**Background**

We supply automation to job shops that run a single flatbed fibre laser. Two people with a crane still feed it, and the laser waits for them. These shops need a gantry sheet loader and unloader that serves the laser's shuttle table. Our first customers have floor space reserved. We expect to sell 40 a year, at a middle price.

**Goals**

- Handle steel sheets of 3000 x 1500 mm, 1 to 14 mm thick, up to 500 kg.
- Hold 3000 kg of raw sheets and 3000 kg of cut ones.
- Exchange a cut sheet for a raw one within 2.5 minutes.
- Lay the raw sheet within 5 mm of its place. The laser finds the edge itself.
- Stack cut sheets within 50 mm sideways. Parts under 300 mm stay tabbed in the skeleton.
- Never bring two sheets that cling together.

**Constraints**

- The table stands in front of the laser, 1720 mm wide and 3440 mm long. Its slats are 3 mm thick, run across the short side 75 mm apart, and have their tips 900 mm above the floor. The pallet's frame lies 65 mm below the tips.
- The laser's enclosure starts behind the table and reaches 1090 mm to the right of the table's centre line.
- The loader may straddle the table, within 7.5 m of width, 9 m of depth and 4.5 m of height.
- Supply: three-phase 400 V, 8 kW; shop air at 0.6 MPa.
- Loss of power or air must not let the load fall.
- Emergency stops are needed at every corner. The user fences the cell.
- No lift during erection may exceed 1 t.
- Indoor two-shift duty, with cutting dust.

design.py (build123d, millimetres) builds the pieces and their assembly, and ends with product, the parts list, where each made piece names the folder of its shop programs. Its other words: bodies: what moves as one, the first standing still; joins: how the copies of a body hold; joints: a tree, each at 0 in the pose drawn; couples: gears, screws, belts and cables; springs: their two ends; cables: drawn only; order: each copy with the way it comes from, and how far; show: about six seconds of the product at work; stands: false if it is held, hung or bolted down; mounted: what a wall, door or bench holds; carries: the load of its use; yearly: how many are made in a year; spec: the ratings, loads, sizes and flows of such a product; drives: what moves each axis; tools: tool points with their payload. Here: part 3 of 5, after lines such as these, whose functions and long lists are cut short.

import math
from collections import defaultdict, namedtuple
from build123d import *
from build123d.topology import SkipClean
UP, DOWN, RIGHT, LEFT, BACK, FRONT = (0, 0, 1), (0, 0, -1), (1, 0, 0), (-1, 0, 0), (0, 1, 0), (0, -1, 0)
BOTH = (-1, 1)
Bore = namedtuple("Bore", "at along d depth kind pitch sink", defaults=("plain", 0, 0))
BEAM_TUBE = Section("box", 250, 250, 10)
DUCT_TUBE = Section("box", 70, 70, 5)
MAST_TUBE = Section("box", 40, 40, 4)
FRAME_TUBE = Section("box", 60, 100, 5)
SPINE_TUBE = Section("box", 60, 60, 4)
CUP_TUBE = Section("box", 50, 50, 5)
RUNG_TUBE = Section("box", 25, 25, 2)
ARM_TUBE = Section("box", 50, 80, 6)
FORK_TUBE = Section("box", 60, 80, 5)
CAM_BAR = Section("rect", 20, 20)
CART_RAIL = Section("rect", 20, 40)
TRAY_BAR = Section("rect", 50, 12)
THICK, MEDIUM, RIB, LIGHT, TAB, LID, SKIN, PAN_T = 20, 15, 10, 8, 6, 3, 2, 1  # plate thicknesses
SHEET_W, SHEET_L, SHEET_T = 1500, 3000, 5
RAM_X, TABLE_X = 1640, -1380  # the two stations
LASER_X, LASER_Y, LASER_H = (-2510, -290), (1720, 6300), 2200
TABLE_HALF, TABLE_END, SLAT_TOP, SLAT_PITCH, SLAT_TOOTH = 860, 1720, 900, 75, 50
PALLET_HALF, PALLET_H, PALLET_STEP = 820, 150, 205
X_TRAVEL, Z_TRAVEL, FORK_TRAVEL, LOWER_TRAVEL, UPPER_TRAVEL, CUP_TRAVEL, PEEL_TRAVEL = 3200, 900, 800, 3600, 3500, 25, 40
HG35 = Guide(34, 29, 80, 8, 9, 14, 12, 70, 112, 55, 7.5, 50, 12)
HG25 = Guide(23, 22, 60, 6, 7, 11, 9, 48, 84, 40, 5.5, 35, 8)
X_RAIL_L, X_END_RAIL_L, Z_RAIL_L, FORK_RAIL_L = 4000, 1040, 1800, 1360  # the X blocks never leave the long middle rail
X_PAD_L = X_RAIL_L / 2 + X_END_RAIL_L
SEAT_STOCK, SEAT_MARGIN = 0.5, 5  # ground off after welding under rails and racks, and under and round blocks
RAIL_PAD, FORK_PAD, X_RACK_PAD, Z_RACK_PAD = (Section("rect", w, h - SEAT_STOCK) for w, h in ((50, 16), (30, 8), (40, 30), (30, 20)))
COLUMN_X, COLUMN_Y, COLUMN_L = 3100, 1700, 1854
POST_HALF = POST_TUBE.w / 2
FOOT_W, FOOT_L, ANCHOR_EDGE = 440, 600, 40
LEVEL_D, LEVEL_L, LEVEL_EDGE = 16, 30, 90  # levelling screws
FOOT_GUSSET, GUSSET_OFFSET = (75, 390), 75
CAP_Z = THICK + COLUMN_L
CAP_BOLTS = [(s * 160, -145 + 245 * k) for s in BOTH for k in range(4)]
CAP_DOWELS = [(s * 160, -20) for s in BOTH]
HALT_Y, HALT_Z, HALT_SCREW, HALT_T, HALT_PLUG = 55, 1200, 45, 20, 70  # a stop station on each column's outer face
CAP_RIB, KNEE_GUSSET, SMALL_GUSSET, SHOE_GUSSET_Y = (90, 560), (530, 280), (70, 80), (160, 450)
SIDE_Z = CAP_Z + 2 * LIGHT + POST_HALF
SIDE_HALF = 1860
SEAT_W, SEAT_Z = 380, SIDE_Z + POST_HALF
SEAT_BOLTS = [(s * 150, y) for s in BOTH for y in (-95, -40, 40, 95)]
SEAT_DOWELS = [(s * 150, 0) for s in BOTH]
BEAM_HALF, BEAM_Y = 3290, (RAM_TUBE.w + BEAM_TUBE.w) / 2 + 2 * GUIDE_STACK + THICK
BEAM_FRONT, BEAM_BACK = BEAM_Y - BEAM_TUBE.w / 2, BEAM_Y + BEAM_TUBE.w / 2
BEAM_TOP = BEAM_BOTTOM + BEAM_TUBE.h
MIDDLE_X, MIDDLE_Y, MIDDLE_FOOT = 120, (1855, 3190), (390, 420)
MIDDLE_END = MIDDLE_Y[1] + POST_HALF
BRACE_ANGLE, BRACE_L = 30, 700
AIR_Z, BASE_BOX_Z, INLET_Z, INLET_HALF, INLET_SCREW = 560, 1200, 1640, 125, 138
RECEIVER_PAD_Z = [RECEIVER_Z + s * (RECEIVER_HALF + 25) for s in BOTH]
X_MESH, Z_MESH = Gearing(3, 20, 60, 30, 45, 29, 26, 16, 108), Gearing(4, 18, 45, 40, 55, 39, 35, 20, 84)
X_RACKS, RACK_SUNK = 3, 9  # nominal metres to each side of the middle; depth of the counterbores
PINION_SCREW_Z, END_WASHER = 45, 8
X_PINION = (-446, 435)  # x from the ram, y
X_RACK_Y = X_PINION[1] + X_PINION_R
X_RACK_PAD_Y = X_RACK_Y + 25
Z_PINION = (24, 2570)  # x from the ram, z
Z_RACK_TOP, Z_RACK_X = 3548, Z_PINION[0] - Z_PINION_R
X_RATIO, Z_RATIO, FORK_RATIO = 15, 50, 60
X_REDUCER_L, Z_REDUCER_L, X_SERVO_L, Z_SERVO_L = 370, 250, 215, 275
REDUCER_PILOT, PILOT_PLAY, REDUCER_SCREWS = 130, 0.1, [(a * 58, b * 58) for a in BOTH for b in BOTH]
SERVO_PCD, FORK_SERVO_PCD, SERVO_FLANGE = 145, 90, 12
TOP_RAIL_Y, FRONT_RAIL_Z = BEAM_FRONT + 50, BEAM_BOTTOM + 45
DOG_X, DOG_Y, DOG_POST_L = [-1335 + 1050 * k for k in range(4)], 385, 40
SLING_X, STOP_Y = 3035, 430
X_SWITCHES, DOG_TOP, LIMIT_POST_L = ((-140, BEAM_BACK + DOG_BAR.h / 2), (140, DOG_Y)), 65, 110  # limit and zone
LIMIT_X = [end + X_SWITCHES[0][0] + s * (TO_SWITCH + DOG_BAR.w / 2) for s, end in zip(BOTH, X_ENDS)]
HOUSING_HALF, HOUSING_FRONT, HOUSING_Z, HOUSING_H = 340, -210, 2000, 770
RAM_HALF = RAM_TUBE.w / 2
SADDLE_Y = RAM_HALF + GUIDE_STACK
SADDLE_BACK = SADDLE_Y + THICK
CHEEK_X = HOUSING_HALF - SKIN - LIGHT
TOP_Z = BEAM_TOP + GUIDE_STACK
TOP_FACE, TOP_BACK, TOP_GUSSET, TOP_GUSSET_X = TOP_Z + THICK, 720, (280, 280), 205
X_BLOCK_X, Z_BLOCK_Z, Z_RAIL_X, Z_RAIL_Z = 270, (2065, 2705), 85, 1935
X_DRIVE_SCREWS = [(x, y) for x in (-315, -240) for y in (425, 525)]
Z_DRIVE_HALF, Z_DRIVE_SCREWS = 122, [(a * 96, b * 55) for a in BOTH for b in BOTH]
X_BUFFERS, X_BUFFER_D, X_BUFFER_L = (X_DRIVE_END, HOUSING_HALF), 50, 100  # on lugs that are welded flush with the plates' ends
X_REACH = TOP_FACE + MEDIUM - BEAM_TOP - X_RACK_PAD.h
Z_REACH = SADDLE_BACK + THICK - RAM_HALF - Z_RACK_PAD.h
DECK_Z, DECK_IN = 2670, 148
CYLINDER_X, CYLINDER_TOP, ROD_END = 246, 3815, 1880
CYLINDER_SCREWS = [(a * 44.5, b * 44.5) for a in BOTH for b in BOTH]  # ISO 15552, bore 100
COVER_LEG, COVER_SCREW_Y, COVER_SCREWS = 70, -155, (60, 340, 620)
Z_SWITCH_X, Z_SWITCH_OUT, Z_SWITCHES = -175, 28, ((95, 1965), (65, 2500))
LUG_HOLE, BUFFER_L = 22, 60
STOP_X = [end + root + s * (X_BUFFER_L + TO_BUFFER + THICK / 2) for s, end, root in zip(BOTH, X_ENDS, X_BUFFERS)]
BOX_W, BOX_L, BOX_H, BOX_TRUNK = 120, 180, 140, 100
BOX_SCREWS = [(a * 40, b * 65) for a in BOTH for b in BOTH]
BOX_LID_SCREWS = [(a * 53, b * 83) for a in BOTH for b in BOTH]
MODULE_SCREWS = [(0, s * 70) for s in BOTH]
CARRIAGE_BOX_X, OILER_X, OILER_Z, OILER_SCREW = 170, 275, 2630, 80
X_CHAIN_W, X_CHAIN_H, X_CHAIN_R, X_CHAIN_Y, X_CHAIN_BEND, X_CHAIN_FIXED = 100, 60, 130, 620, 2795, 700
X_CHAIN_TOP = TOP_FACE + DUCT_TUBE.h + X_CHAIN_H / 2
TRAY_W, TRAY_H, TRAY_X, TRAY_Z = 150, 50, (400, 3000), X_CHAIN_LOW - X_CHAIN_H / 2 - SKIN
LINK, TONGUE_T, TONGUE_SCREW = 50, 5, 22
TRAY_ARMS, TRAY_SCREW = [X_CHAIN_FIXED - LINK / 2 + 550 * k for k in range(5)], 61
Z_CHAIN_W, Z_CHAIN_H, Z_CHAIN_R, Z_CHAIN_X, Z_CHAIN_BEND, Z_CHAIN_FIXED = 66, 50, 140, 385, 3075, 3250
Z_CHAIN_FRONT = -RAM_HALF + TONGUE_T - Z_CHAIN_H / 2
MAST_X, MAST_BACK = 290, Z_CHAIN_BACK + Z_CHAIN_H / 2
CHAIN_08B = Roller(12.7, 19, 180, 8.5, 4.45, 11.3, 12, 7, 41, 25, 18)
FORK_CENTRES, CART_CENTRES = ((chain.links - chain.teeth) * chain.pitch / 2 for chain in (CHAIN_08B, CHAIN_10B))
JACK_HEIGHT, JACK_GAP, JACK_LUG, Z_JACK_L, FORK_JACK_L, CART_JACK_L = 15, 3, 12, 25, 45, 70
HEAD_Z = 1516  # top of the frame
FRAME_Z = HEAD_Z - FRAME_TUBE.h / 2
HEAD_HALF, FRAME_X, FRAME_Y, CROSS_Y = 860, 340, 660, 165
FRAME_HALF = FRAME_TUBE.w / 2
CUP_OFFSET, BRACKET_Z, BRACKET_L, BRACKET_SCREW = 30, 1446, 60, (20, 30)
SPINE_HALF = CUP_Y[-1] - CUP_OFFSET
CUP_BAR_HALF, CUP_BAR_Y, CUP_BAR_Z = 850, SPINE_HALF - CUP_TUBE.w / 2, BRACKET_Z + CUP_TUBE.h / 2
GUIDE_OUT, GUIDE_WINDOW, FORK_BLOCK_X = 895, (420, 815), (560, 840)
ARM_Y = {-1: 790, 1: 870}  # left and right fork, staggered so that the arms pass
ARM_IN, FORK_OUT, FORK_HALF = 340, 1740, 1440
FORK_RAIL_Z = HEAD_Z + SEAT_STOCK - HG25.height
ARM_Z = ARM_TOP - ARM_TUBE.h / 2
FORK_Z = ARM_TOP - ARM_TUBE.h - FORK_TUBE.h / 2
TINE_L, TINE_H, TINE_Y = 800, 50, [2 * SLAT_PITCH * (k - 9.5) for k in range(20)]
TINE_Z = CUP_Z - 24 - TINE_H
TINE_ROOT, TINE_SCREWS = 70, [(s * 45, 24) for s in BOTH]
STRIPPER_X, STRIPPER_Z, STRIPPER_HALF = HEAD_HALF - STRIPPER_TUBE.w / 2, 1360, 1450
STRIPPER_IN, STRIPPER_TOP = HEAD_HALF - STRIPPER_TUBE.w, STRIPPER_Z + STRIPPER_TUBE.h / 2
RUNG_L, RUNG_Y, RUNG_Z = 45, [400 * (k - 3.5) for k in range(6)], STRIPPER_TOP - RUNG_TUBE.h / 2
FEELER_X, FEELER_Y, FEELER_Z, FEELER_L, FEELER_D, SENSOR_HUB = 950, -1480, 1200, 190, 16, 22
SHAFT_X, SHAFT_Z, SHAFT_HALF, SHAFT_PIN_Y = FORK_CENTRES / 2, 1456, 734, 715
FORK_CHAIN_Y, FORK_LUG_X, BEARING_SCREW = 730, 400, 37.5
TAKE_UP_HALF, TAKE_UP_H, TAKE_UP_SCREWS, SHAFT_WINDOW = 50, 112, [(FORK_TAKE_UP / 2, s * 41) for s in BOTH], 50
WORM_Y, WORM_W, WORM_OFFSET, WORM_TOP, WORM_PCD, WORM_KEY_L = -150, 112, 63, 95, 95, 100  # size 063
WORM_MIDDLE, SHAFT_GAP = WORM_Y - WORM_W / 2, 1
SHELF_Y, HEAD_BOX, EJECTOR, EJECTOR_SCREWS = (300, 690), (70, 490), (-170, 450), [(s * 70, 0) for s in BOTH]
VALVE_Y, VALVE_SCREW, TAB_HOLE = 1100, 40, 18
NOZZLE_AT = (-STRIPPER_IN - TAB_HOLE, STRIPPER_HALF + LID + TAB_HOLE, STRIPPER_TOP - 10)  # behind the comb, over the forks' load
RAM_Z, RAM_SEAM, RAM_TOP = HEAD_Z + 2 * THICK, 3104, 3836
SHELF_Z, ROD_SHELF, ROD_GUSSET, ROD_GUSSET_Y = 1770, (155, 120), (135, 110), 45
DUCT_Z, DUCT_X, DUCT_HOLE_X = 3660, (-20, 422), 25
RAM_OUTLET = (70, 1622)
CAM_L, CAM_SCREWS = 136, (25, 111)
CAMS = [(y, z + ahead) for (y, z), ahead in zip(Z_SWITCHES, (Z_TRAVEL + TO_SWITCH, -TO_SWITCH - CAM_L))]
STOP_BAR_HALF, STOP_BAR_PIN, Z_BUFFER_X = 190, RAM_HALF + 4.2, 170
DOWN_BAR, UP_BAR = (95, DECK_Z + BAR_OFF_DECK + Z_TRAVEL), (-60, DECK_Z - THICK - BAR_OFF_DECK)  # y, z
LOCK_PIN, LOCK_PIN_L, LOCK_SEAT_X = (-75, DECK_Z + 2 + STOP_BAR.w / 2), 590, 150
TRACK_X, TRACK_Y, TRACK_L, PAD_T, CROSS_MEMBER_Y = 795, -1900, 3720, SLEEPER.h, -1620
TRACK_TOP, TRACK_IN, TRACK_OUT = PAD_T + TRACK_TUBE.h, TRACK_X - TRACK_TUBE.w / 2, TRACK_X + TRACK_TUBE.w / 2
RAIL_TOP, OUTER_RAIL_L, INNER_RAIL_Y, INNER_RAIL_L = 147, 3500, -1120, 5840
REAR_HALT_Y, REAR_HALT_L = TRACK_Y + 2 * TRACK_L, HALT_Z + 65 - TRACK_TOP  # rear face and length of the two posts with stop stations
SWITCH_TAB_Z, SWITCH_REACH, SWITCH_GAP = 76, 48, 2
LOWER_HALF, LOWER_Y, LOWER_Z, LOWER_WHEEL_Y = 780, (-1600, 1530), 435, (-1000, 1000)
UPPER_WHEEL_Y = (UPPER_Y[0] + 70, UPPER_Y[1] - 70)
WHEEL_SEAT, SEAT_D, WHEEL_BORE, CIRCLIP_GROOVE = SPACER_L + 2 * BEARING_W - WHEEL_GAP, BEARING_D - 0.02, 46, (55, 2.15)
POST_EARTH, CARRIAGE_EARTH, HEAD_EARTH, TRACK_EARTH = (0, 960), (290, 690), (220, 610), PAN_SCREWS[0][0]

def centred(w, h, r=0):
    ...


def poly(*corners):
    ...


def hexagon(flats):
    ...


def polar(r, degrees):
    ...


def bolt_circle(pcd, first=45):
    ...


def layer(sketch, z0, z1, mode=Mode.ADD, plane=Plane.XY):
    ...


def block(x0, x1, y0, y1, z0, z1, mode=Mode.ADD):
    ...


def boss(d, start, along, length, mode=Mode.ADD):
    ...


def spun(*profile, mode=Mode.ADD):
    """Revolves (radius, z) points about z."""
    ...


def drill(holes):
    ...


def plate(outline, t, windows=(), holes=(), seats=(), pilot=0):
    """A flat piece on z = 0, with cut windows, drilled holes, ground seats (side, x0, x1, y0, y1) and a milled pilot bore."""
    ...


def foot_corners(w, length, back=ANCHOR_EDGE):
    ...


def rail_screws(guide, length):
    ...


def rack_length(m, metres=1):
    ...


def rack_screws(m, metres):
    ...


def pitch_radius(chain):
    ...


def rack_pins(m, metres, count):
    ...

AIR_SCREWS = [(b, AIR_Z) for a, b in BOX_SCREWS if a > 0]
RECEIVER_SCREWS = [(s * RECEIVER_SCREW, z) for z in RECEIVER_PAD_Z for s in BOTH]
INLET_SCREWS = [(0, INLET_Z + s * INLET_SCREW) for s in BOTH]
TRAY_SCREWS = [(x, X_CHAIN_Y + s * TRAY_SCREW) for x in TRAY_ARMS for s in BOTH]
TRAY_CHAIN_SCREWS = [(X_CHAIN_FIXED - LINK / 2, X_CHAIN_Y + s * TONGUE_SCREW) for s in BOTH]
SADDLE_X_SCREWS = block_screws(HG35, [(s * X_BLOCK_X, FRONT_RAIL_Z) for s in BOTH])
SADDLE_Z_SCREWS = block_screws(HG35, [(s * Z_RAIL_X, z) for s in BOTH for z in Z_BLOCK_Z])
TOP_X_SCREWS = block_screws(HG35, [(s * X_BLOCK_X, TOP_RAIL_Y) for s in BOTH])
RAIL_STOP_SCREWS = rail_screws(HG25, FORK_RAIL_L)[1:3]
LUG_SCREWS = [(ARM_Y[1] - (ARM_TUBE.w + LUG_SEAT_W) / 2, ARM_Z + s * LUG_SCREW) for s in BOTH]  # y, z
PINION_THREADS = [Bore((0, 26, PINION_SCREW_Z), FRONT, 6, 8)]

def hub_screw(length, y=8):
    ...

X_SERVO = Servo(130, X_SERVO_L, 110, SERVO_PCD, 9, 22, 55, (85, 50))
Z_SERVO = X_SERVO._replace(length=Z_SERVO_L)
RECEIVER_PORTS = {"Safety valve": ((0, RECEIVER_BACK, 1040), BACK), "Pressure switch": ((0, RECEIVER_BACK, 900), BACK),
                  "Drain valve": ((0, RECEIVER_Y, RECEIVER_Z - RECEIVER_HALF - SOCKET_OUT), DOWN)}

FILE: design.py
def chain_run(w, h, y, x0, x1):
    """A straight run of energy chain along x: side bands, and a crossbar at each link."""
    block(x0, x1, y - h / 2, y + h / 2, -w / 2, w / 2)
    block(x0, x1, y - h / 2 + TONGUE_T, y + h / 2 - TONGUE_T, 6 - w / 2, w / 2 - 6, Mode.SUBTRACT)
    with Locations(*[(x0 + LINK * (k + 0.5), y, 0) for k in range(int((x1 - x0) // LINK))]):
        Box(LINK * 0.4, h, w - 12, mode=Mode.SUBTRACT)


def chain_bend(w, h, r):
    """Its half turn about z, on the +x side."""
    start = Plane((0, 0, 0), x_dir=FRONT, z_dir=LEFT)
    revolve(start * (Pos(r, 0) * (centred(h, w) - centred(h - 2 * TONGUE_T, w - 12))), Axis.Z, 180)
    with PolarLocations(r, 8, -90 + 180 / 16, 180):
        Box(h + 4, LINK * 0.4, w - 12, mode=Mode.SUBTRACT)


def chain_tongue(w, x, y):
    """Its end bracket, screwed down with two M5."""
    block(x - LINK, x, y, y + TONGUE_T, -w / 2, w / 2)
    drill([Bore((x - LINK / 2, y, s * TONGUE_SCREW), BACK, 5.5, TONGUE_T) for s in BOTH])


def make_x_chain_loop():
    end = X_CHAIN_FIXED - X_CHAIN_BEND
    with BuildPart() as chain:
        chain_run(X_CHAIN_W, X_CHAIN_H, -X_CHAIN_R, end, 0)
        chain_bend(X_CHAIN_W, X_CHAIN_H, X_CHAIN_R)
        chain_tongue(X_CHAIN_W, end, -X_CHAIN_R - X_CHAIN_H / 2)
    return chain.part


def make_x_chain_run():
    end = RAM_X + HOUSING_HALF - X_CHAIN_BEND
    with BuildPart() as chain:
        chain_run(X_CHAIN_W, X_CHAIN_H, X_CHAIN_R, end, -0.5)
        chain_tongue(X_CHAIN_W, end, X_CHAIN_R - X_CHAIN_H / 2)
    return chain.part


def make_z_chain_loop():
    end = Z_CHAIN_BEND - DUCT_Z + DUCT_TUBE.h / 2
    with BuildPart() as chain:
        chain_run(Z_CHAIN_W, Z_CHAIN_H, -Z_CHAIN_R, end, 0)
        chain_bend(Z_CHAIN_W, Z_CHAIN_H, Z_CHAIN_R)
        chain_tongue(Z_CHAIN_W, end, Z_CHAIN_H / 2 - Z_CHAIN_R - TONGUE_T)
    return chain.part


def make_z_chain_run():
    end = Z_CHAIN_BEND - Z_CHAIN_FIXED
    with BuildPart() as chain:
        chain_run(Z_CHAIN_W, Z_CHAIN_H, Z_CHAIN_R, end, -0.5)
        chain_tongue(Z_CHAIN_W, end, Z_CHAIN_R + Z_CHAIN_H / 2 - TONGUE_T)
    return chain.part


# Standard parts
COARSE = {4: 0.7, 5: 0.8, 6: 1, 8: 1.25, 10: 1.5, 12: 1.75, 16: 2, 20: 2.5}
CAP_HEADS = {4: (7, 3), 5: (8.5, 4), 6: (10, 5), 8: (13, 6), 10: (16, 8), 12: (18, 10)}  # ISO 4762: head, key
BOLT_HEADS = {8: (13, 5.3), 10: (16, 6.4), 16: (24, 10)}  # ISO 4017: flats, height


def shank(d, length):
    spun((0, 0), (d / 2, 0), (d / 2, 0.6 - length), (d / 2 - 0.6, -length), (0, -length))


def make_cap_screw(d, length):
    head, key = CAP_HEADS[d]
    with BuildPart() as screw:
        shank(d, length)
        spun((0, 0), (head / 2, 0), (head / 2, 0.9 * d), (head / 2 - 0.09 * d, d), (0, d))
        layer(hexagon(key), 0.45 * d, d, Mode.SUBTRACT)
    return screw.part


def make_button_screw(length):
    with BuildPart() as screw:
        shank(6, length)
        spun((0, 0), (5.25, 0), (5.25, 0.5), (4.75, 1.3), (3.7, 2.5), (2.4, 3.3), (0, 3.3))
        layer(hexagon(4), 1, 3.3, Mode.SUBTRACT)
    return screw.part


def make_countersunk_screw():
    with BuildPart() as screw:
        shank(6, 30)
        spun((0, 0), (6.72, 0), (3, -3.72), (0, -3.72))
        layer(hexagon(4), -2.5, 0, Mode.SUBTRACT)
    return screw.part


def make_set_screw(d, length):
    with BuildPart() as screw:
        shank(d, length)
        layer(hexagon(d / 2), -d / 2, 0, Mode.SUBTRACT)
    return screw.part


def make_bolt(d, length):
    flats, head = BOLT_HEADS[d]
    with BuildPart() as bolt:
        shank(d, length)
        layer(hexagon(flats), 0, head)
    return bolt.part


def make_nut(d, flats, height, collar=0):
    with BuildPart() as nut:
        layer(hexagon(flats), 0, height)
        boss(0.9 * flats, (0, 0, 0), UP, height + collar)
        boss(d, (0, 0, 0), UP, height + collar, Mode.SUBTRACT)
    return nut.part


def make_knurled_nut():
    with BuildPart() as nut:
        spun((FEELER_D / 2, 0), (13, 0), (13, 2), (20, 2), (20, 12), (FEELER_D / 2, 12))
    return nut.part


def make_threaded_rod():
    with BuildPart() as rod:
        shank(FEELER_D, FEELER_L)
    return rod.part


def make_dowel(d, length):
    """A spring dowel as it sits, its slot closed; free, it is 0.5 to 0.8 larger."""
    with BuildPart() as pin:
        boss(d, (0, 0, 0), UP, length)
        chamfer(pin.edges().filter_by(GeomType.CIRCLE), d / 10)
        boss(0.6 * d, (0, 0, 0), UP, length, Mode.SUBTRACT)
    return pin.part


def make_circlip():
    with BuildPart() as clip:
        spun((23.5, 0), (CIRCLIP_GROOVE[0] / 2, 0), (CIRCLIP_GROOVE[0] / 2, 2), (23.5, 2))
        block(-5, 5, 0, 30, 0, 2, Mode.SUBTRACT)
    return clip.part


# What the loader works on: the sheet, and the laser with its shuttle table
def make_sheet():
    return plate(centred(SHEET_W, SHEET_L), SHEET_T)

def make_laser_enclosure():
    """The origin is on the table's centre line, in the front wall."""
    (x0, x1), depth = (x - TABLE_X for x in LASER_X), LASER_Y[1] - LASER_Y[0]
    with BuildPart() as cabin:
        block(x0, x1, 0, depth, 0, LASER_H)
        block(x0 + 30, x1 - 30, 30, depth - 30, 30, LASER_H - 30, Mode.SUBTRACT)
        block(-TABLE_HALF + 25, TABLE_HALF - 25, 0, 30, 520, SLAT_TOP + 30, Mode.SUBTRACT)  # pallet door
        block(x0 - 170, x0, 180, 780, 1030, 1300)  # operator's console
        block(x0 - 15, -TABLE_HALF - 5, -60, 0, 0, 480)
        block(x0 - 15, -TABLE_HALF - 5, -40, 0, 660, 705)
    return cabin.part


def make_shuttle_stand():
    with BuildPart() as stand:
        layer(centred(2 * TABLE_HALF, 2 * TABLE_END) - centred(2 * TABLE_HALF - 280, 2 * TABLE_END - 160), 240, 495)
        block(140 - TABLE_HALF, TABLE_HALF - 140, -TABLE_END, 20 - TABLE_END, 240, 340, Mode.SUBTRACT)
        for s in BOTH:
            block(s * (PALLET_HALF + 3), s * (PALLET_HALF + 25), -TABLE_END, TABLE_END, 495, SLAT_TOP - PALLET_H)
            for z in (SLAT_TOP - PALLET_H, SLAT_TOP - PALLET_H - PALLET_STEP):
                block(s * (PALLET_HALF - 50), s * (PALLET_HALF + 25), -TABLE_END, TABLE_END, z - 45, z)
            for y in (170 - TABLE_END, 0, TABLE_END - 170):
                block(s * (TABLE_HALF - 140), s * TABLE_HALF, y - 170, y + 170, 105, 240)
                boss(30, (s * (TABLE_HALF - 70), y, 0), UP, 105)
                with Locations((s * (TABLE_HALF - 70), y, 20)):
                    Cone(68, 35, 40)
    return stand.part


def make_shuttle_pallet():
    inside = SHEET_W / 2
    teeth = [(inside - SLAT_TOOTH * k / 2, PALLET_H - 22 * (1 - k % 2)) for k in range(2 * SHEET_W // SLAT_TOOTH + 1)]
    with BuildPart() as slat:
        layer(poly((-inside, 30), (inside, 30), *teeth), -1.5, 1.5, plane=Plane.XZ)
    with BuildPart() as pallet:
        layer(centred(2 * PALLET_HALF, 2 * TABLE_END - 20) - centred(2 * inside, 2 * TABLE_END - 240), 0, 85)
    with SkipClean():
        return pallet.part + [Pos(0, SLAT_PITCH * (k + 0.5), 0) * slat.part for k in range(-21, 21)]


# Where each copy goes, what holds it, and in which order
PLACES, BODIES = defaultdict(list), defaultdict(list, frame=[])
JOINS, JOINTS, COUPLES, SPRINGS, MOUNTED = [], [], [], [], []
STATION = Pos(RAM_X, 0, 0)


def frame(origin, z=UP, x=None):
    """A place whose z points that way; unless x is given, a lying piece keeps its y up."""
    return Plane(origin, x if x is not None else RIGHT if abs(z[2]) == 1 else Vector(UP).cross(Vector(z)), z).location


def on_edge(origin, x, t=RIB, y=UP):
    """The place of a plate that stands on its edge, centred on its thickness."""
    z = Vector(x).cross(Vector(y))
    return Plane(Vector(origin) - z * (t / 2), x, z).location


def point(place, at=(0, 0, 0)):
    return [round(v, 3) for v in (place * Pos(*at)).position]


def way(place, along=UP):
    return [round(v, 6) for v in (place * Pos(*along)).position - place.position]


def turned(side):
    """The right side as drawn; the left is half a turn on."""
    return Rot(0, 0, 90 - 90 * side)


class Bench:
    """A run of assembly steps; places and ways are given from its origin."""

    def __init__(self, body, origin=Location()):
        self.body, self.origin, self.steps = body, origin, []

    def copy(self, piece, place, body=None):
        PLACES[piece].append(self.origin * place)
        BODIES[body or self.body].append(name := f"{piece}-{len(PLACES[piece])}")
        return name

    def step(self, names, side, travel):
        self.steps.append({"put": names, "from": way(self.origin, side), "travel": travel} if self.steps else {"put": names})
        return names

    def many(self, piece, places, side=UP, travel=150, to=(), join="weld", body=None):
        names = self.step([self.copy(piece, place, body) for place in places], side, travel)
        JOINS.extend([name, other, join] for name in names for other in ([to] if isinstance(to, str) else to))
        return names

    def one(self, piece, place, *how, **more):
        return self.many(piece, [place], *how, **more)[0]

    def unit(self, parts, side, travel):
        """The parts of one bought unit, as (piece, place, body)."""
        return self.step([self.copy(*part) for part in parts], side, travel)

    def screws(self, piece, spots, side=UP, travel=45, body=None):
        return self.many(piece, [frame(spot, side) for spot in spots], side, travel, body=body)

    def bolts(self, piece, spots, side, *how):
        self.screws("Washer M16", spots, side, *how)
        self.screws(piece, [Vector(spot) + Vector(side) * 3 for spot in spots], side, *how)

    def caps(self, piece, tube, place, length, ends=BOTH):
        """Welds the ends of a tube shut."""
        for end in ends:
            cap = place * (Pos(0, 0, length) if end > 0 else Rot(0, 180, 0))
            self.one(piece, cap, way(cap), 50, tube)

    def detour(self, *moves):
        """The last step's way, from its place outward, where that is not straight."""
        self.steps[-1] = {"put": self.steps[-1]["put"], "path": [way(self.origin, move) for move in moves]}

    def chain(self, piece, place, how="threaded", body=None):
        self.steps.append({"put": [name := self.copy(piece, place, body)], "in_place": how})
        return name

    def add(self, name, bench, side=UP, travel=300):
        self.step(["@" + name], side, travel)
        self.steps.insert(-1, {"group": name, "steps": bench.steps})


def slide(name, on, at, axis, limits, **more):
    JOINTS.append({"name": name, "type": "slide", "on": on, "moves": more.pop("moves", name), "at": at, "axis": axis, "range": limits, **more})


def spindle(name, on, place):
    JOINTS.append({"name": name, "type": "hinge", "on": on, "moves": name, "at": point(place), "axis": way(place)})


def couple(follows, drive, between, **how):
    COUPLES.append({"follows": follows, "drive": drive, "between": between, **how})


slide("X", "frame", [RAM_X + X_BLOCK_X, TOP_RAIL_Y, TOP_Z - 40], RIGHT, [-X_TRAVEL, 0], moves="carriage")
slide("Z", "carriage", [RAM_X + Z_RAIL_X, SADDLE_Y - 40, Z_BLOCK_Z[1]], UP, [-Z_TRAVEL, 0], moves="ram")
for side, name in ((-1, "left fork"), (1, "right fork")):
    slide(name, "ram", [RAM_X + side * FORK_BLOCK_X[1], ARM_Y[side], FORK_RAIL_Z + HG25.h / 2], (-side, 0, 0), [0, FORK_TRAVEL])
CART_RAIL_X = {"lower cart": TRACK_IN - CART_RAIL.w / 2, "upper cart": TRACK_OUT + CART_RAIL.w / 2}
slide("lower cart", "frame", [RAM_X + CART_RAIL_X["lower cart"], LOWER_WHEEL_Y[0], RAIL_TOP], BACK, [0, LOWER_TRAVEL], lifts_off=True)
slide("upper cart", "frame", [RAM_X + CART_RAIL_X["upper cart"], UPPER_WHEEL_Y[0], RAIL_TOP], BACK, [-UPPER_TRAVEL, 0], lifts_off=True)


def fit_rail(bench, piece, guide, length, place, screw, skip=()):
    bench.one(piece, place, way(place, BACK), 100)
    bench.screws(screw, [point(place, (0, guide.h - guide.sunk, z)) for z in rail_screws(guide, length) if z not in skip], way(place, BACK))


def fit_rack(bench, piece, m, metres, place, screw, dowel):
    rack = bench.one(piece, place, way(place), 100)
    bench.screws(f"Screw M8x{screw}", [point(place, (x, m.screw_y, m.side - RACK_SUNK)) for x in rack_screws(m, metres)], way(place), 60)
    bench.many(f"Dowel 8x{dowel}", [place * Pos(x, m.screw_y, m.side - dowel) for x in rack_pins(m, metres, 4)], way(place), 60, rack, "press")
    return rack


def fit_switch(bench, face, side, nut):
    """A proximity switch, screwed in from that side to its gap and locked."""
    bench.screws("Proximity switch", [face], side, 40)
    bench.screws("Lock nut M12", [Vector(face) + Vector(side) * nut], side, 45)


def facing(origin, z, y):
    """A place whose z and y point those ways."""
    return frame(origin, z, Vector(y).cross(Vector(z)))


def weld_jack(bench, place, base, piece="Jack lug"):
    """place is the screw's tip, with z toward its head and y away from the base."""
    bench.one(piece, place * Pos(0, 0, JACK_GAP), way(place, BACK), 40, base)


def fit_jack(bench, place, length):
    bench.one("Nut M8", place * Pos(0, 0, JACK_GAP + JACK_LUG), way(place), 10)
    bench.one(f"Bolt M8x{length}", place * Pos(0, 0, length), way(place), 23)


def weld_yoke(bench, piece, chain, link, lug):
    """link is the middle of the two pins, with z along the chain and y out of the slot."""
    bench.one(piece, link * Pos(0, chain.yoke / 2 - chain.lift, -chain.yoke / 2), way(link, BACK), 40, lug)


def fit_levelling(bench, spots, z=0):
    bench.screws("Levelling screw", [(x, y, z + LEVEL_L) for x, y in spots])


def fit_earth(bench, place):
    bench.one("Earth lug", place, way(place), 30)
    bench.screws("Screw M5x10", [point(place, (0, 0, 2))], way(place))


def fit_box(bench, place, button=False):
    out = way(place)
    bench.one("Junction box", place, out, 200)
    bench.screws("Screw M5x10", [point(place, (x, y, 4)) for x, y in BOX_SCREWS], out, 160)
    bench.one("Terminal module", place * Pos(0, 0, 14), out, 160)
    bench.screws("Screw M4x12", [point(place, (x, y, 18)) for x, y in MODULE_SCREWS], out, 160)
    if button:
        lid = Bench(bench.body, bench.origin * place * Pos(0, 0, BOX_H))
        lid.one("Stop button lid", Pos())
        lid.one("Stop button", Pos(0, 0, 4))
        lid.screws("Stop button nut", [(0, 0, 0)], DOWN, 60)
        bench.add("stop button lid", lid, out, 80)
    else:
        bench.one("Box lid", place * Pos(0, 0, BOX_H), out, 50)
    bench.screws("Screw M4x12", [point(place, (x, y, BOX_H + 4)) for x, y in BOX_LID_SCREWS], out)


# All welds are MAG fillets or butts; each frame is welded and painted before anything else goes on it.
# Frames with guide seats are welded in a jig, stress relieved and straightened until the seats lie within 0.4, and then ground
def weld_column(place, end):
    b = Bench("frame", place)
    MOUNTED.append(base := b.one("Column foot", Pos()))
    tube = b.one("Column", Pos(0, 0, THICK) * turned(-end), to=base)
    ribs = [Rot(0, 0, 90 * k) * on_edge((POST_HALF, s * GUSSET_OFFSET, THICK), RIGHT) for k in range(4) for s in BOTH]
    b.many("Foot gusset", ribs, UP, COLUMN_L, (base, tube))
    cap = b.one("Cap plate", Pos(0, 0, CAP_Z), to=tube)
    b.one("Cap rib", on_edge((0, -POST_HALF, CAP_Z), FRONT, y=DOWN), FRONT, 250, (cap, tube))
    b.one("Knee gusset", on_edge((0, POST_HALF, CAP_Z), BACK, y=DOWN), BACK, 600, (cap, tube))
    fit_levelling(b, foot_corners(FOOT_W, FOOT_L, LEVEL_EDGE))
    return b, cap


def weld_side_beam(x, columns):
    b = Bench("frame")
    tube = b.one("Side beam", place := frame((x, -SIDE_HALF, SIDE_Z), BACK))
    b.caps("Side beam cap", tube, place, 2 * SIDE_HALF)
    for column in columns:
        shoe = b.one("Cap plate", column * Pos(0, 0, CAP_Z + LIGHT), DOWN, to=tube)
        ribs = [column * on_edge((s * POST_HALF, y, CAP_Z + 2 * LIGHT), (s, 0, 0)) for s in BOTH for y in SHOE_GUSSET_Y]
        b.many("Small gusset", ribs, UP, 250, (shoe, tube))
    return b, b.one("Beam seat", Pos(x, BEAM_Y, SEAT_Z), to=tube)


def weld_middle_support():
    b = Bench("frame", Pos(MIDDLE_X, 0, 0))
    arm = b.one("Middle arm", place := frame((0, BEAM_FRONT, SIDE_Z), BACK))
    b.caps("Side beam cap", arm, place, MIDDLE_END - BEAM_FRONT)
    posts = b.many("Middle post", [Pos(0, y, 2 * THICK) for y in MIDDLE_Y], DOWN, to=arm)
    run, drop = polar(BRACE_L, BRACE_ANGLE)
    b.one("Middle brace", frame((0, MIDDLE_Y[0] - POST_HALF - run, SIDE_Z - POST_HALF), (0, run, -drop)), RIGHT, 250, (arm, posts[0]))
    for post, y in zip(posts, MIDDLE_Y):
        base = b.one("Middle foot", Pos(0, y, THICK), DOWN, to=post)
        b.many("Small gusset", [on_edge((s * POST_HALF, y + k * GUSSET_OFFSET, 2 * THICK), (s, 0, 0)) for s in BOTH for k in BOTH], to=(base, post))
    b.one("Dog post", Pos(LOCK_SEAT_X, MIDDLE_Y[0], 2 * THICK), to="Middle foot-1")  # the lock pin's seat
    b.many("Receiver pad", [frame((0, MIDDLE_Y[0] + POST_HALF, z), BACK) for z in RECEIVER_PAD_Z], BACK, to=posts[0])
    seat = b.one("Beam seat", Pos(0, BEAM_Y, SEAT_Z), to=arm)
    fit_levelling(b, [(x, middle + y) for middle in MIDDLE_Y for x, y in foot_corners(*MIDDLE_FOOT, LEVEL_EDGE)], THICK)
    return b, seat


SEAT_X = (-COLUMN_X, COLUMN_X, MIDDLE_X)
X_RAILS = (frame((0, TOP_RAIL_Y, BEAM_TOP + RAIL_PAD.h), RIGHT), frame((0, BEAM_FRONT - RAIL_PAD.h, FRONT_RAIL_Z), RIGHT, UP))
X_RACK = Pos(0, X_RACK_Y, BEAM_TOP + X_RACK_PAD.h)
Z_RACK = frame((RAM_X + Z_RACK_X, RAM_HALF + Z_RACK_PAD.h, Z_RACK_TOP), BACK, DOWN)
X_CHAIN = frame((X_CHAIN_BEND, X_CHAIN_Y, X_CHAIN_TOP - X_CHAIN_R), FRONT)
Z_CHAIN = frame((RAM_X + Z_CHAIN_X, Z_CHAIN_FRONT + Z_CHAIN_R, Z_CHAIN_BEND), RIGHT, DOWN)
BASE_BOX_AT = frame((MIDDLE_X, MIDDLE_END, BASE_BOX_Z), BACK, UP)
INLET_AT = Pos(MIDDLE_X, MIDDLE_END, INLET_Z)
RECEIVER_AT = Pos(MIDDLE_X, MIDDLE_Y[0] + POST_HALF + MEDIUM, 0)
HALTS = [frame((a * (COLUMN_X + POST_HALF), s * COLUMN_Y + HALT_Y, HALT_Z), (a, 0, 0)) for a in BOTH for s in BOTH]
REAR_HALTS = [facing((RAM_X + s * TRACK_X, REAR_HALT_Y, HALT_Z), BACK, DOWN) for s in BOTH]  # with their plugs down
Z_JACK = facing((Z_PINION[0] + Z_DRIVE_HALF, SADDLE_BACK + JACK_HEIGHT, Z_PINION[1]), RIGHT, BACK)
CARRIAGE_BOX_AT = Pos(RAM_X + CARRIAGE_BOX_X, X_CHAIN_Y, TOP_FACE)
HEAD_BOX_AT = Pos(*HEAD_BOX, HEAD_Z + TAB)
POST_EARTH_AT = frame((MIDDLE_X + POST_EARTH[0], MIDDLE_END, POST_EARTH[1]), BACK, RIGHT)
CARRIAGE_EARTH_AT, HEAD_EARTH_AT = frame((*CARRIAGE_EARTH, TOP_FACE), UP, BACK), frame((*HEAD_EARTH, HEAD_Z + TAB), UP, LEFT)


def weld_main_beam():
    b = Bench("frame")
    halves = []
    for s in BOTH:
        halves.append(tube := b.one("Main beam", place := frame((0, BEAM_Y, BEAM_TOP - BEAM_TUBE.h / 2), (s, 0, 0)), RIGHT, to=halves))
        b.caps("Main beam cap", tube, place, BEAM_HALF, [1])
        for rail in X_RAILS:
            b.one("X rail pad", rail * Pos(0, -RAIL_PAD.h / 2, min(s, 0) * X_PAD_L), way(rail, BACK), to=tube)
        b.one("X rack pad", frame((min(s, 0) * rack_length(X_MESH, X_RACKS), X_RACK_PAD_Y, BEAM_TOP + X_RACK_PAD.h / 2), RIGHT), to=tube)
        stop = b.one("X end stop", on_edge((STOP_X[s > 0], STOP_Y, BEAM_TOP), BACK, THICK), to=tube)
        b.many("Stop rib", [on_edge((STOP_X[s > 0] + s * THICK / 2, STOP_Y + k * 15, BEAM_TOP), (s, 0, 0)) for k in BOTH], to=(stop, tube))
        b.one("Sling eye", on_edge((s * SLING_X, BEAM_Y + 5, BEAM_TOP), BACK, THICK), to=tube)
        b.one("X limit post", Pos(LIMIT_X[s > 0], X_SWITCHES[0][1], BEAM_TOP + DOG_TOP - LIMIT_POST_L), BACK, to=tube)
    for x in SEAT_X:
        b.one("Beam sole", Pos(x, BEAM_Y, SEAT_Z + MEDIUM), DOWN, to=halves if x == MIDDLE_X else halves[x > 0])
    for x in DOG_X:
        b.one("Dog post", Pos(x, DOG_Y, BEAM_TOP), to=halves[x > 0])
    b.many("Tray arm", [frame((x, BEAM_BACK, TRAY_Z - TRAY_BAR.h / 2), BACK) for x in TRAY_ARMS], BACK, to=halves[1])
    return b


def erect_portal(site):
    seats = []
    for a, hand in zip(BOTH, ("left", "right")):
        columns, caps = [Pos(a * COLUMN_X, s * COLUMN_Y, 0) * turned(-s) for s in BOTH], []
        for s, column, end in zip(BOTH, columns, ("front", "rear")):
            bench, cap = weld_column(column, s)
            site.add(f"{hand} {end} column", bench)
            caps.append(cap)
        bench, seat = weld_side_beam(a * COLUMN_X, columns)
        site.add(f"{hand} side beam", bench)
        seats.append(seat)
        for column, cap in zip(columns, caps):
            site.many("Dowel 12x16", [column * Pos(x, y, CAP_Z) for x, y in CAP_DOWELS], to=cap, join="press")
            site.screws("Bolt M16x35", [point(column, (x, y, CAP_Z + 2 * LIGHT)) for x, y in CAP_BOLTS])
            site.screws("Nut M16", [point(column, (x, y, CAP_Z)) for x, y in CAP_BOLTS], DOWN)
    MOUNTED.extend(site.many("Levelling plate", [Pos(MIDDLE_X, y, 0) for y in MIDDLE_Y]))
    bench, seat = weld_middle_support()
    site.add("middle support", bench)
    site.bolts("Bolt M16x40", [(MIDDLE_X + x, middle + y, 2 * THICK) for middle in MIDDLE_Y for x, y in foot_corners(*MIDDLE_FOOT)], UP)
    site.add("main beam", weld_main_beam())
    for at, name in zip(SEAT_X, seats + [seat]):
        site.many("Dowel 12x30", [Pos(at + x, BEAM_Y + y, SEAT_Z) for x, y in SEAT_DOWELS], DOWN, to=name, join="press")
        site.bolts("Bolt M16x35", [(at + x, BEAM_Y + y, SEAT_Z) for x, y in SEAT_BOLTS], DOWN)
    for rail in X_RAILS:
        fit_rail(site, "X rail", HG35, X_RAIL_L, rail * Pos(0, 0, -X_RAIL_L / 2), "Screw M8x30")
        for start in (-X_PAD_L, X_RAIL_L / 2):
            fit_rail(site, "X end rail", HG35, X_END_RAIL_L, rail * Pos(0, 0, start), "Screw M8x30")
    racks = [fit_rack(site, "X rack", X_MESH, 2, X_RACK * Pos(rack_length(X_MESH, k), 0, 0), 30, 40) for k in range(-X_RACKS, X_RACKS, 2)]
    site.screws("Zone dog", [(x, DOG_Y, BEAM_TOP + DOG_POST_L) for x in DOG_X])
    site.screws("Lock pin", [(MIDDLE_X + LOCK_SEAT_X, MIDDLE_Y[0], 2 * THICK + DOG_POST_L)])
    site.one("Chain tray", frame((TRAY_X[0], X_CHAIN_Y, TRAY_Z), UP, FRONT), BACK, 200)
    site.screws("Screw M5x10", [(x, y, TRAY_Z + SKIN) for x, y in TRAY_SCREWS])
    site.one("X chain loop", X_CHAIN, UP, 300)
    site.screws("Screw M5x16", [(x, y, TRAY_Z + SKIN + TONGUE_T) for x, y in TRAY_CHAIN_SCREWS])
    fit_box(site, BASE_BOX_AT, button=True)
    fit_earth(site, POST_EARTH_AT)
    site.one("Air receiver", RECEIVER_AT, BACK)
    site.screws("Screw M10x20", [point(RECEIVER_AT, (x, RIB, z)) for x, z in RECEIVER_SCREWS], BACK)
    for piece, place, screws in (("Air unit", Pos(MIDDLE_X, MIDDLE_END, AIR_Z), AIR_SCREWS), ("Inlet box", INLET_AT, INLET_SCREWS)):
        site.one(piece, place, BACK)
        site.screws("Screw M5x10", [(MIDDLE_X + x, place.position.Y + 4, high) for x, high in screws], BACK)
    for piece, (at, out) in RECEIVER_PORTS.items():
        site.one(piece, RECEIVER_AT * frame(at, out, LEFT), out, 40)
    for place in HALTS + REAR_HALTS:
        site.unit([("Stop station", place, None), ("Stop mushroom", place * Pos(0, 0, HALT_T), None)], way(place), 60)
        site.screws("Screw M5x25", [point(place, (0, s * HALT_SCREW, HALT_T)) for s in BOTH], way(place))
    return racks


def fit_servo(bench, axis, motor, place, screw):
    rotor = f"{axis.lower() if len(axis) > 1 else axis} rotor"
    _, shaft = bench.unit([(f"{axis} servo stator", place, None), (f"{axis} servo rotor", place, rotor)], way(place), 80)
    bench.screws(screw, [point(place, (x, y, SERVO_FLANGE)) for x, y in bolt_circle(motor.pcd)], way(place))
    spindle(rotor, bench.body, bench.origin * place)
    return shaft


def build_rack_drive(axis, m, rack, rack_place, along, face, t, reach, length, motor, turn, ratio):
    """Plate, reducer, pinion and servo; the pinion is rolled that far along the rack, and a washer screwed to the shaft's end keeps it on."""
    b, body, radius = Bench("carriage"), f"{axis} pinion", m.module * m.teeth / 2
    wheel = rack_place * Pos(along, -radius, 0) * Rot(0, 0, math.degrees(along / radius))
    inward = way(face, DOWN)
    b.one(f"{axis} drive plate", face * Pos(0, 0, -t))
    parts = [(f"{axis} reducer case", face, None), (f"{axis} reducer output", wheel, body), (f"{axis} reducer input", face, f"{axis} rotor")]
    _, output, hub = b.unit(parts, way(face), reach + 20)
    b.screws(f"Screw M10x{t + 15}", [point(face, (x, y, -t)) for x, y in REDUCER_SCREWS], inward)
    if m is X_MESH:
        b.one("Key", wheel * Pos(0, 0, m.hub / 2), way(wheel, BACK), 20, body=body)
        pinion = b.one("Pinion", wheel, inward, 80, body=body)
        b.screws("Set screw M6x8", [point(wheel, PINION_THREADS[0].at)], way(wheel, BACK), 15, body)
    else:
        pinion = b.one("Splined pinion", wheel, inward, 80, body=body)
    b.screws("End washer", [point(wheel)], inward, body=body)
    b.screws("Bolt M10x30", [point(wheel, (0, 0, -END_WASHER))], inward, body=body)
    JOINS.append([hub, fit_servo(b, axis, motor, face * Pos(0, 0, length) * Rot(0, 0, turn), "Screw M8x25"), "clamp"])
    b.screws("Screw M6x20", [point(face, hub_screw(length))], way(face, BACK), 80, f"{axis} rotor")
    spindle(body, "carriage", face)
    couple(body, axis, [pinion, rack], ratio=math.degrees(1 / radius))
    couple(f"{axis} rotor", body, [hub, output], ratio=ratio, unit=True)
    return b


def weld_carriage():
    b = Bench("carriage", STATION)
    saddle = b.one("Saddle", frame((0, SADDLE_BACK, HOUSING_Z), FRONT))
    top = b.one("Top plate", Pos(0, SADDLE_BACK, TOP_Z), BACK, to=saddle)
    b.many("Top gusset", [on_edge((s * TOP_GUSSET_X, SADDLE_BACK, TOP_FACE), BACK) for s in BOTH], UP, 350, (saddle, top))
    weld_jack(b, Z_JACK, saddle)
    b.one("Carriage buffer lug", on_edge((X_BUFFERS[1] - THICK / 2, STOP_Y, TOP_Z), BACK, THICK, DOWN), DOWN, to=top)
    b.one("Chain seat", frame((HOUSING_HALF - DUCT_TUBE.w / 2, X_CHAIN_Y - X_CHAIN_W / 2, TOP_FACE + DUCT_TUBE.h / 2), BACK), to=top)
    b.many("Z switch arm", [frame((Z_SWITCH_X, SADDLE_Y, z), LEFT) for _, z in Z_SWITCHES], FRONT, to=saddle)
    for s, deck_place in zip(BOTH, (frame((0, 0, DECK_Z), DOWN, LEFT), Pos(0, 0, DECK_Z - THICK))):
        cheek = b.one("Notched cheek" if s > 0 else "Cheek", on_edge((s * (CHEEK_X + LIGHT / 2), 0, HOUSING_Z), BACK, LIGHT), FRONT, to=saddle)
        deck = b.one("Cylinder deck", deck_place, to=(saddle, cheek))
    mast = b.one("Chain mast", Pos(MAST_X, MAST_BACK - MAST_TUBE.h / 2, DECK_Z), to=deck)
    b.one("Mast tab", frame((MAST_X, MAST_BACK + TAB, Z_CHAIN_FIXED), FRONT), BACK, to=mast)
    return b


Z_RAILS = [Pos(s * Z_RAIL_X, RAM_HALF + RAIL_PAD.h, 0) for s in BOTH]


def weld_ram():
    b = Bench("ram", STATION)
    flange = b.one("Ram flange", Pos(0, 0, RAM_Z - THICK))
    lower = b.one("Lower ram", Pos(0, 0, RAM_Z), to=flange)
    upper = b.one("Upper ram", Pos(0, 0, RAM_SEAM), to=lower)
    b.one("Ram cap", Pos(0, 0, RAM_TOP), to=upper)
    b.one("Z rack pad", Pos(Z_RACK_X - Z_MESH.screw_y, RAM_HALF + Z_RACK_PAD.h / 2, Z_RACK_TOP - rack_length(Z_MESH)), BACK, to=(lower, upper))
    b.many("Z rail pad", [rail * Pos(0, -RAIL_PAD.h / 2, Z_RAIL_Z) for rail in Z_RAILS], BACK, to=(lower, upper))
    for s in BOTH:
        out = (s, 0, 0)
        b.many("Ram rib", [on_edge((s * RAM_HALF, k * Z_RAIL_X, RAM_Z), out) for k in BOTH], out, to=(flange, lower))
        shelf = b.one("Rod shelf", frame((s * RAM_HALF, 0, SHELF_Z - MEDIUM), UP, out), out, to=lower)
        b.many("Rod gusset", [on_edge((s * RAM_HALF, k * ROD_GUSSET_Y, SHELF_Z - MEDIUM), out, y=DOWN) for k in BOTH], out, 200, (shelf, lower))
    b.one("Chain arm", frame((DUCT_X[0], -RAM_HALF - DUCT_TUBE.w / 2, DUCT_Z), RIGHT), FRONT, to=upper)
    return b


def build_ram():
    b = Bench("ram", STATION)
    b.add("ram weldment", weld_ram())
    for rail in Z_RAILS:
        fit_rail(b, "Z rail", HG35, Z_RAIL_L, rail * Pos(0, 0, Z_RAIL_Z), "Screw M8x30")
    rack = fit_rack(b, "Z rack", Z_MESH, 1, STATION.inverse() * Z_RACK, 45, 55)
    for z in Z_BLOCK_Z:
        b.many("Z block", [rail * Pos(0, 0, z) for rail in Z_RAILS], UP, RAM_TOP + 100 - z, body="carriage")
    b.many("Limit cam", [Pos(-RAM_HALF - CAM_BAR.w / 2, y, z) for y, z in CAMS], LEFT)
    b.screws("Countersunk screw M6x30", [(-RAM_HALF - CAM_BAR.w, y, z + k) for y, z in CAMS for k in CAM_SCREWS], LEFT)
    for y, z in (DOWN_BAR, UP_BAR):
        bar = b.one("Overtravel bar", frame((-STOP_BAR_HALF, y, z), RIGHT, UP), LEFT, 350)
        b.many("Dowel 8x40", [frame((s * STOP_BAR_PIN, y - 20, z), BACK) for s in BOTH], BACK, 60, bar, "press")
    b.screws("Screw M10x20", [(0, 0, RAM_TOP + RIB)])
    duct = -RAM_HALF - DUCT_TUBE.w / 2
    b.one("Cable bush", frame((RAM_OUTLET[0], RAM_HALF, RAM_OUTLET[1]), FRONT), BACK, 30, "Lower ram-1", "press")
    b.one("Cable bush", frame((Z_CHAIN_X, duct, DUCT_Z - DUCT_TUBE.h / 2)), DOWN, 30, "Chain arm-1", "press")
    b.one("Cable bush", frame((DUCT_HOLE_X, -RAM_HALF - DUCT_TUBE.wall, DUCT_Z), BACK), to="Upper ram-1", join="press")
    b.detour((0, -35, 0), (-100, 0, 0))
    for x, s in zip(DUCT_X, BOTH):
        b.one("Chain arm plug", frame((x, duct, DUCT_Z), (s, 0, 0)), (s, 0, 0), 30, "Chain arm-1", "press")
    b.screws("Floating joint", [(s * CYLINDER_X, 0, SHELF_Z) for s in BOTH])
    b.screws("Locking nut M20", [(s * CYLINDER_X, 0, SHELF_Z - MEDIUM) for s in BOTH], DOWN)
    return b, rack


X_FACE = Pos(RAM_X + X_PINION[0], X_PINION[1], TOP_FACE + MEDIUM)
Z_FACE = frame((RAM_X + Z_PINION[0], SADDLE_BACK + THICK, Z_PINION[1]), BACK)
X_SERVO_TURN, X_SWITCH_Z = -45, BEAM_TOP + DOG_TOP + SWITCH_GAP

def mount_carriage(site, racks):
    def screws(piece, spots, side=UP, body="carriage"):
        site.screws(piece, [(RAM_X + x, y, z) for x, y, z in spots], side, body=body)

    def slotted(screw, spots, side):
        screws("Washer M12", spots, side)
        screws(screw, [Vector(spot) + Vector(side) * 2.5 for spot in spots], side)

    for s in BOTH:
        x = RAM_X + s * X_BLOCK_X
        site.many("X block", [rail * Pos(0, 0, x) for rail in X_RAILS], RIGHT, BEAM_HALF + 200 - x, body="carriage")
    site.add("carriage weldment", weld_carriage())
    site.detour((0, -2 * SEAT_STOCK, 2 * SEAT_STOCK), (0, 0, 600))
    screws("Screw M8x30", [(x, y, TOP_FACE) for x, y in TOP_X_SCREWS])
    screws("Screw M8x30", [(x, SADDLE_Y, z) for x, z in SADDLE_X_SCREWS], FRONT)
    fitter = Bench("carriage", STATION)
    fitter.steps = site.steps
    for y, z in Z_SWITCHES:
        fit_switch(fitter, (Z_SWITCH_X + Z_SWITCH_OUT, y, z), LEFT, Z_SWITCH_OUT + TAB)
    ram, z_rack = build_ram()
    site.add("ram", ram, FRONT, 600)
    screws("Screw M8x30", [(x, SADDLE_BACK, z) for x, z in SADDLE_Z_SCREWS], BACK)
    along = RAM_X + X_PINION[0]
    drive = build_rack_drive("X", X_MESH, racks[-1], X_RACK, along, X_FACE, MEDIUM, X_REACH, X_REDUCER_L, X_SERVO, X_SERVO_TURN, X_RATIO)
    drive.one("Drive buffer lug", on_edge((RAM_X + X_BUFFERS[0] + THICK / 2, STOP_Y, TOP_FACE), BACK, THICK, DOWN), DOWN, to="X drive plate-1")
    drive.steps.insert(1, drive.steps.pop())  # welded before the reducer goes on
    site.add("X drive", drive)
    slotted("Screw M12x35", [(x, y, TOP_FACE + MEDIUM) for x, y in X_DRIVE_SCREWS], UP)
    drive = build_rack_drive("Z", Z_MESH, z_rack, Z_RACK, Z_RACK_TOP - Z_PINION[1], Z_FACE, THICK, Z_REACH, Z_REDUCER_L, Z_SERVO, 0, Z_RATIO)
    site.add("Z drive", drive, BACK, 650)
    slotted("Screw M12x40", [(Z_PINION[0] + x, SADDLE_BACK + THICK, Z_PINION[1] + z) for x, z in Z_DRIVE_SCREWS], BACK)
    fit_jack(fitter, Z_JACK, Z_JACK_L)
    for x, y in X_SWITCHES:
        fit_switch(fitter, (x, y, X_SWITCH_Z), UP, TOP_FACE - X_SWITCH_Z)
    for s, x, z in zip(BOTH, X_BUFFERS, (TOP_FACE, TOP_Z)):
        screws("X buffer", [(x, STOP_Y, z - LUG_HOLE)], (s, 0, 0))
        site.detour((s * 12, 0, 0), (0, 0, 150))
    screws("Buffer", [(s * Z_BUFFER_X, DOWN_BAR[0], DECK_Z) for s in BOTH])
    for s in BOTH:
        screws("Buffer", [(s * Z_BUFFER_X, UP_BAR[0], DECK_Z - THICK)], DOWN)
        site.detour((0, 0, -12), (0, -200, 0))
    for s, hand in zip(BOTH, ("left", "right")):
        x, cylinder = RAM_X + s * CYLINDER_X, Bench("ram")
        cylinder.unit([("Balance cylinder", Pos(x, 0, DECK_Z), "carriage"), ("Balance rod", Pos(x, 0, ROD_END), None)], UP, 0)
        cylinder.one("Thin nut M20", Pos(x, 0, ROD_END), DOWN)
        site.add(f"{hand} cylinder", cylinder, UP, 2100)
        screws("Screw M10x35", [(s * CYLINDER_X + a, y, DECK_Z - THICK) for a, y in CYLINDER_SCREWS], DOWN)
    fitter.one("Housing cover", frame((0, HOUSING_FRONT, HOUSING_Z), BACK), FRONT)
    for s in BOTH:
        screws("Button screw M6x10", [(s * HOUSING_HALF, COVER_SCREW_Y, HOUSING_Z + z) for z in COVER_SCREWS], (s, 0, 0))
    fitter.one("Lubricator", Pos(OILER_X, SADDLE_BACK, OILER_Z), BACK)
    screws("Screw M6x12", [(OILER_X, SADDLE_BACK + 4, OILER_Z + s * OILER_SCREW) for s in BOTH], BACK)
    fit_earth(fitter, CARRIAGE_EARTH_AT)
    site.one("X chain run", X_CHAIN, body="carriage")
    screws("Screw M5x12", [(HOUSING_HALF - LINK / 2, X_CHAIN_Y + s * TONGUE_SCREW, TOP_FACE + DUCT_TUBE.h + TONGUE_T) for s in BOTH])
    fit_box(fitter, STATION.inverse() * CARRIAGE_BOX_AT)
    site.unit([("Z chain run", Z_CHAIN, "carriage"), ("Z chain loop", Z_CHAIN, "ram")], RIGHT, 150)
    screws("Screw M5x12", [(Z_CHAIN_X + s * TONGUE_SCREW, MAST_BACK - TONGUE_T, Z_CHAIN_FIXED + LINK / 2) for s in BOTH], FRONT)
    screws("Screw M5x12", [(Z_CHAIN_X + s * TONGUE_SCREW, TONGUE_T - RAM_HALF, DUCT_Z + (LINK - DUCT_TUBE.h) / 2) for s in BOTH], BACK, "ram")


TAKE_UPS = {s: frame((SHAFT_X, s * (FRAME_Y - FRAME_HALF), SHAFT_Z), (0, -s, 0), RIGHT) for s in BOTH}
# The return shaft's middle bearing sits behind the right outrigger, and is clamped once both chains are tensioned
MIDDLE_TAKE_UP = frame((SHAFT_X, CUP_OFFSET + FRAME_TUBE.w, SHAFT_Z), BACK, RIGHT)
TAKE_UP_JACK = facing((-TAKE_UP_HALF, 0, JACK_HEIGHT), LEFT, UP)


def weld_head():
    b = Bench("ram", STATION)
    table = b.one("Head plate", Pos(0, 0, HEAD_Z))
    inner, outer = FRAME_X - FRAME_HALF, FRAME_X + FRAME_HALF
    cross = b.many("Head cross tube", [frame((-inner, s * CROSS_Y, FRAME_Z), RIGHT) for s in BOTH], DOWN, to=table)
    sides = b.many("Head side tube", [frame((s * FRAME_X, FRAME_HALF - FRAME_Y, FRAME_Z), BACK) for s in BOTH], DOWN, to=cross)
    b.one("Centre cup bar", frame((-inner, CUP_OFFSET + CUP_TUBE.w / 2, CUP_BAR_Z), RIGHT), DOWN, to=sides)
    ends = []
    for s in BOTH:
        ends.append(b.one("Head end tube", place := frame((s * HEAD_HALF, s * FRAME_Y, FRAME_Z), (-s, 0, 0)), DOWN, to=sides))
        b.caps("Head tube cap", ends[-1], place, 2 * HEAD_HALF)
        b.one("Bearing pad", TAKE_UPS[s] * Pos(-FORK_CENTRES, 0, 0), DOWN, to=ends[-1])
        b.one("Take-up pad", TAKE_UPS[s], DOWN, to=ends[-1])
        weld_jack(b, TAKE_UPS[s] * TAKE_UP_JACK, ends[-1])
    for s, tube in zip(BOTH, sides):
        spine = b.one("Spine", place := frame((s * FRAME_X, -SPINE_HALF, HEAD_Z + SPINE_TUBE.h / 2), BACK), to=tube)
        b.caps("Spine cap", spine, place, 2 * SPINE_HALF)
        b.many("Cup bar seat", [Pos(s * FRAME_X, k * CUP_BAR_Y, HEAD_Z - THICK) for k in BOTH], DOWN, to=spine)
    b.one("Worm box plate", frame((-SHAFT_X, WORM_Y + RIB, SHAFT_Z), FRONT), LEFT, to=sides[0])
    bearer = b.one("Shelf bearer", frame((-inner, SHELF_Y[0], HEAD_Z - RUNG_TUBE.h / 2), RIGHT), DOWN, to=sides)
    b.one("Valve shelf", Pos(0, SHELF_Y[0], HEAD_Z), to=(ends[1], bearer))
    for s, tube, guide in zip(BOTH, sides, ("Left guide plate", "Right guide plate")):
        out, middle = (s, 0, 0), CUP_OFFSET + FRAME_HALF
        outrigger = b.one("Outrigger", place := frame((s * outer, middle, FRAME_Z), out), DOWN, to=tube)
        b.caps("Head tube cap", outrigger, place, HEAD_HALF - outer, [1])
        if s > 0:
            b.one("Take-up pad", MIDDLE_TAKE_UP, DOWN, to=outrigger)
        b.one(guide, turned(s) * Pos(0, 0, HEAD_Z), to=[*ends, outrigger])
        hung = zip((-FRAME_Y, FRAME_Y, middle), (*ends, outrigger))
        hangers = [b.one("Stripper hanger", on_edge((s * STRIPPER_X, y, STRIPPER_TOP), BACK, THICK), DOWN, to=above) for y, above in hung]
        beam = b.one("Stripper beam", turned(s) * frame((STRIPPER_X, -STRIPPER_HALF, STRIPPER_Z), BACK), DOWN, to=hangers)
        nose, tail = (b.one("Stripper cap", frame((s * STRIPPER_X, k * STRIPPER_HALF, STRIPPER_Z), (0, k, 0)), (0, k, 0), to=beam) for k in BOTH)
        b.one("Feeler shelf", Pos(s * STRIPPER_X, FEELER_Y, STRIPPER_Z - RIB), FRONT, to=nose)
        rungs = b.many("Stripper rung", [frame((s * STRIPPER_IN, y, RUNG_Z), (-s, 0, 0)) for y in RUNG_Y], DOWN, to=beam)
        b.one("Hold-down rail", frame((s * (STRIPPER_IN - RUNG_L - RUNG_TUBE.w / 2), -STRIPPER_HALF, RUNG_Z), BACK), DOWN, to=rungs)
        if s < 0:
            b.one("Nozzle tab", frame(NOZZLE_AT, UP, BACK) * Pos(-TAB_HOLE, 0, 0), BACK, to=tail)
    return b


def fork_rails(side):
    return [frame((ARM_IN, s * ARM_Y[side], FORK_RAIL_Z), RIGHT) for s in BOTH]


def fork_link(side, end):
    """In the fork's own frame: the left fork hangs on the upper runs, the right one on the lower."""
    return frame((FORK_LUG_X, end * FORK_CHAIN_Y, SHAFT_Z - side * pitch_radius(CHAIN_08B)), RIGHT)


def weld_fork_lug(w, piece, side, end, arm=()):
    lug = w.one(piece, on_edge((FORK_LUG_X, end * FORK_CHAIN_Y, SHAFT_Z), (0, end, 0), THICK), (0, -end, 0), to=arm)
    weld_yoke(w, "Fork chain yoke", CHAIN_08B, fork_link(side, end), lug)


def build_fork(side, name, tie):
    origin = STATION * turned(side)
    w, b = Bench(name, origin), Bench(name, origin)
    x, root = FORK_OUT - FORK_TUBE.w / 2, FORK_OUT - FORK_TUBE.w
    beam = w.one("Fork beam", place := frame((x, -FORK_HALF, FORK_Z), BACK))
    w.caps("Fork beam cap", beam, place, 2 * FORK_HALF)
    w.many("Tine cleat", [on_edge((root, y + math.copysign(RIB, y), TINE_Z), LEFT) for y in TINE_Y], DOWN, to=beam)
    arms = []
    for s, rail in zip(BOTH, fork_rails(side)):
        arms.append(arm := w.one("Fork arm", place := frame((ARM_IN, s * ARM_Y[side], ARM_Z), RIGHT), to=beam))
        w.caps("Fork arm cap", arm, place, FORK_OUT - ARM_IN)
        w.one("Fork rail pad", rail * Pos(0, -FORK_PAD.h / 2, 0), to=arm)
        if side < 0:
            weld_fork_lug(w, "Upper chain lug", side, s, arm)
        else:
            w.one("Lug seat", on_edge((FORK_LUG_X + THICK, s * LUG_SCREWS[0][0], ARM_Z), BACK, THICK), (0, -s, 0), to=arm)
    # The tie is welded to the beam along both sides, and leads the tines' moment into the arms' side walls
    w.one(tie, frame((x, ARM_TUBE.w / 2 - ARM_Y[side], ARM_Z), BACK), to=[*arms, beam])
    b.add(f"{name} weldment", w)
    for rail in fork_rails(side):
        fit_rail(b, "Fork rail", HG25, FORK_RAIL_L, rail, "Screw M6x20", skip=RAIL_STOP_SCREWS)
    b.many("Tine", [on_edge((root, y, TINE_Z), LEFT) for y in TINE_Y], DOWN)
    for s in BOTH:
        b.screws("Screw M10x20", [(root - a, y - s * RIB / 2, TINE_Z + z) for y in TINE_Y if s * y > 0 for a, z in TINE_SCREWS], (0, -s, 0), 25)
    return b


FORK_SERVO_AT = Pos(-SHAFT_X - WORM_OFFSET, WORM_MIDDLE, SHAFT_Z + WORM_TOP)
FORK_SHAFTS = ((-SHAFT_X, "fork shaft"), (SHAFT_X, "return shaft"))
FORKS = ((-1, "left fork", "Left fork tie"), (1, "right fork", "Right fork tie"))
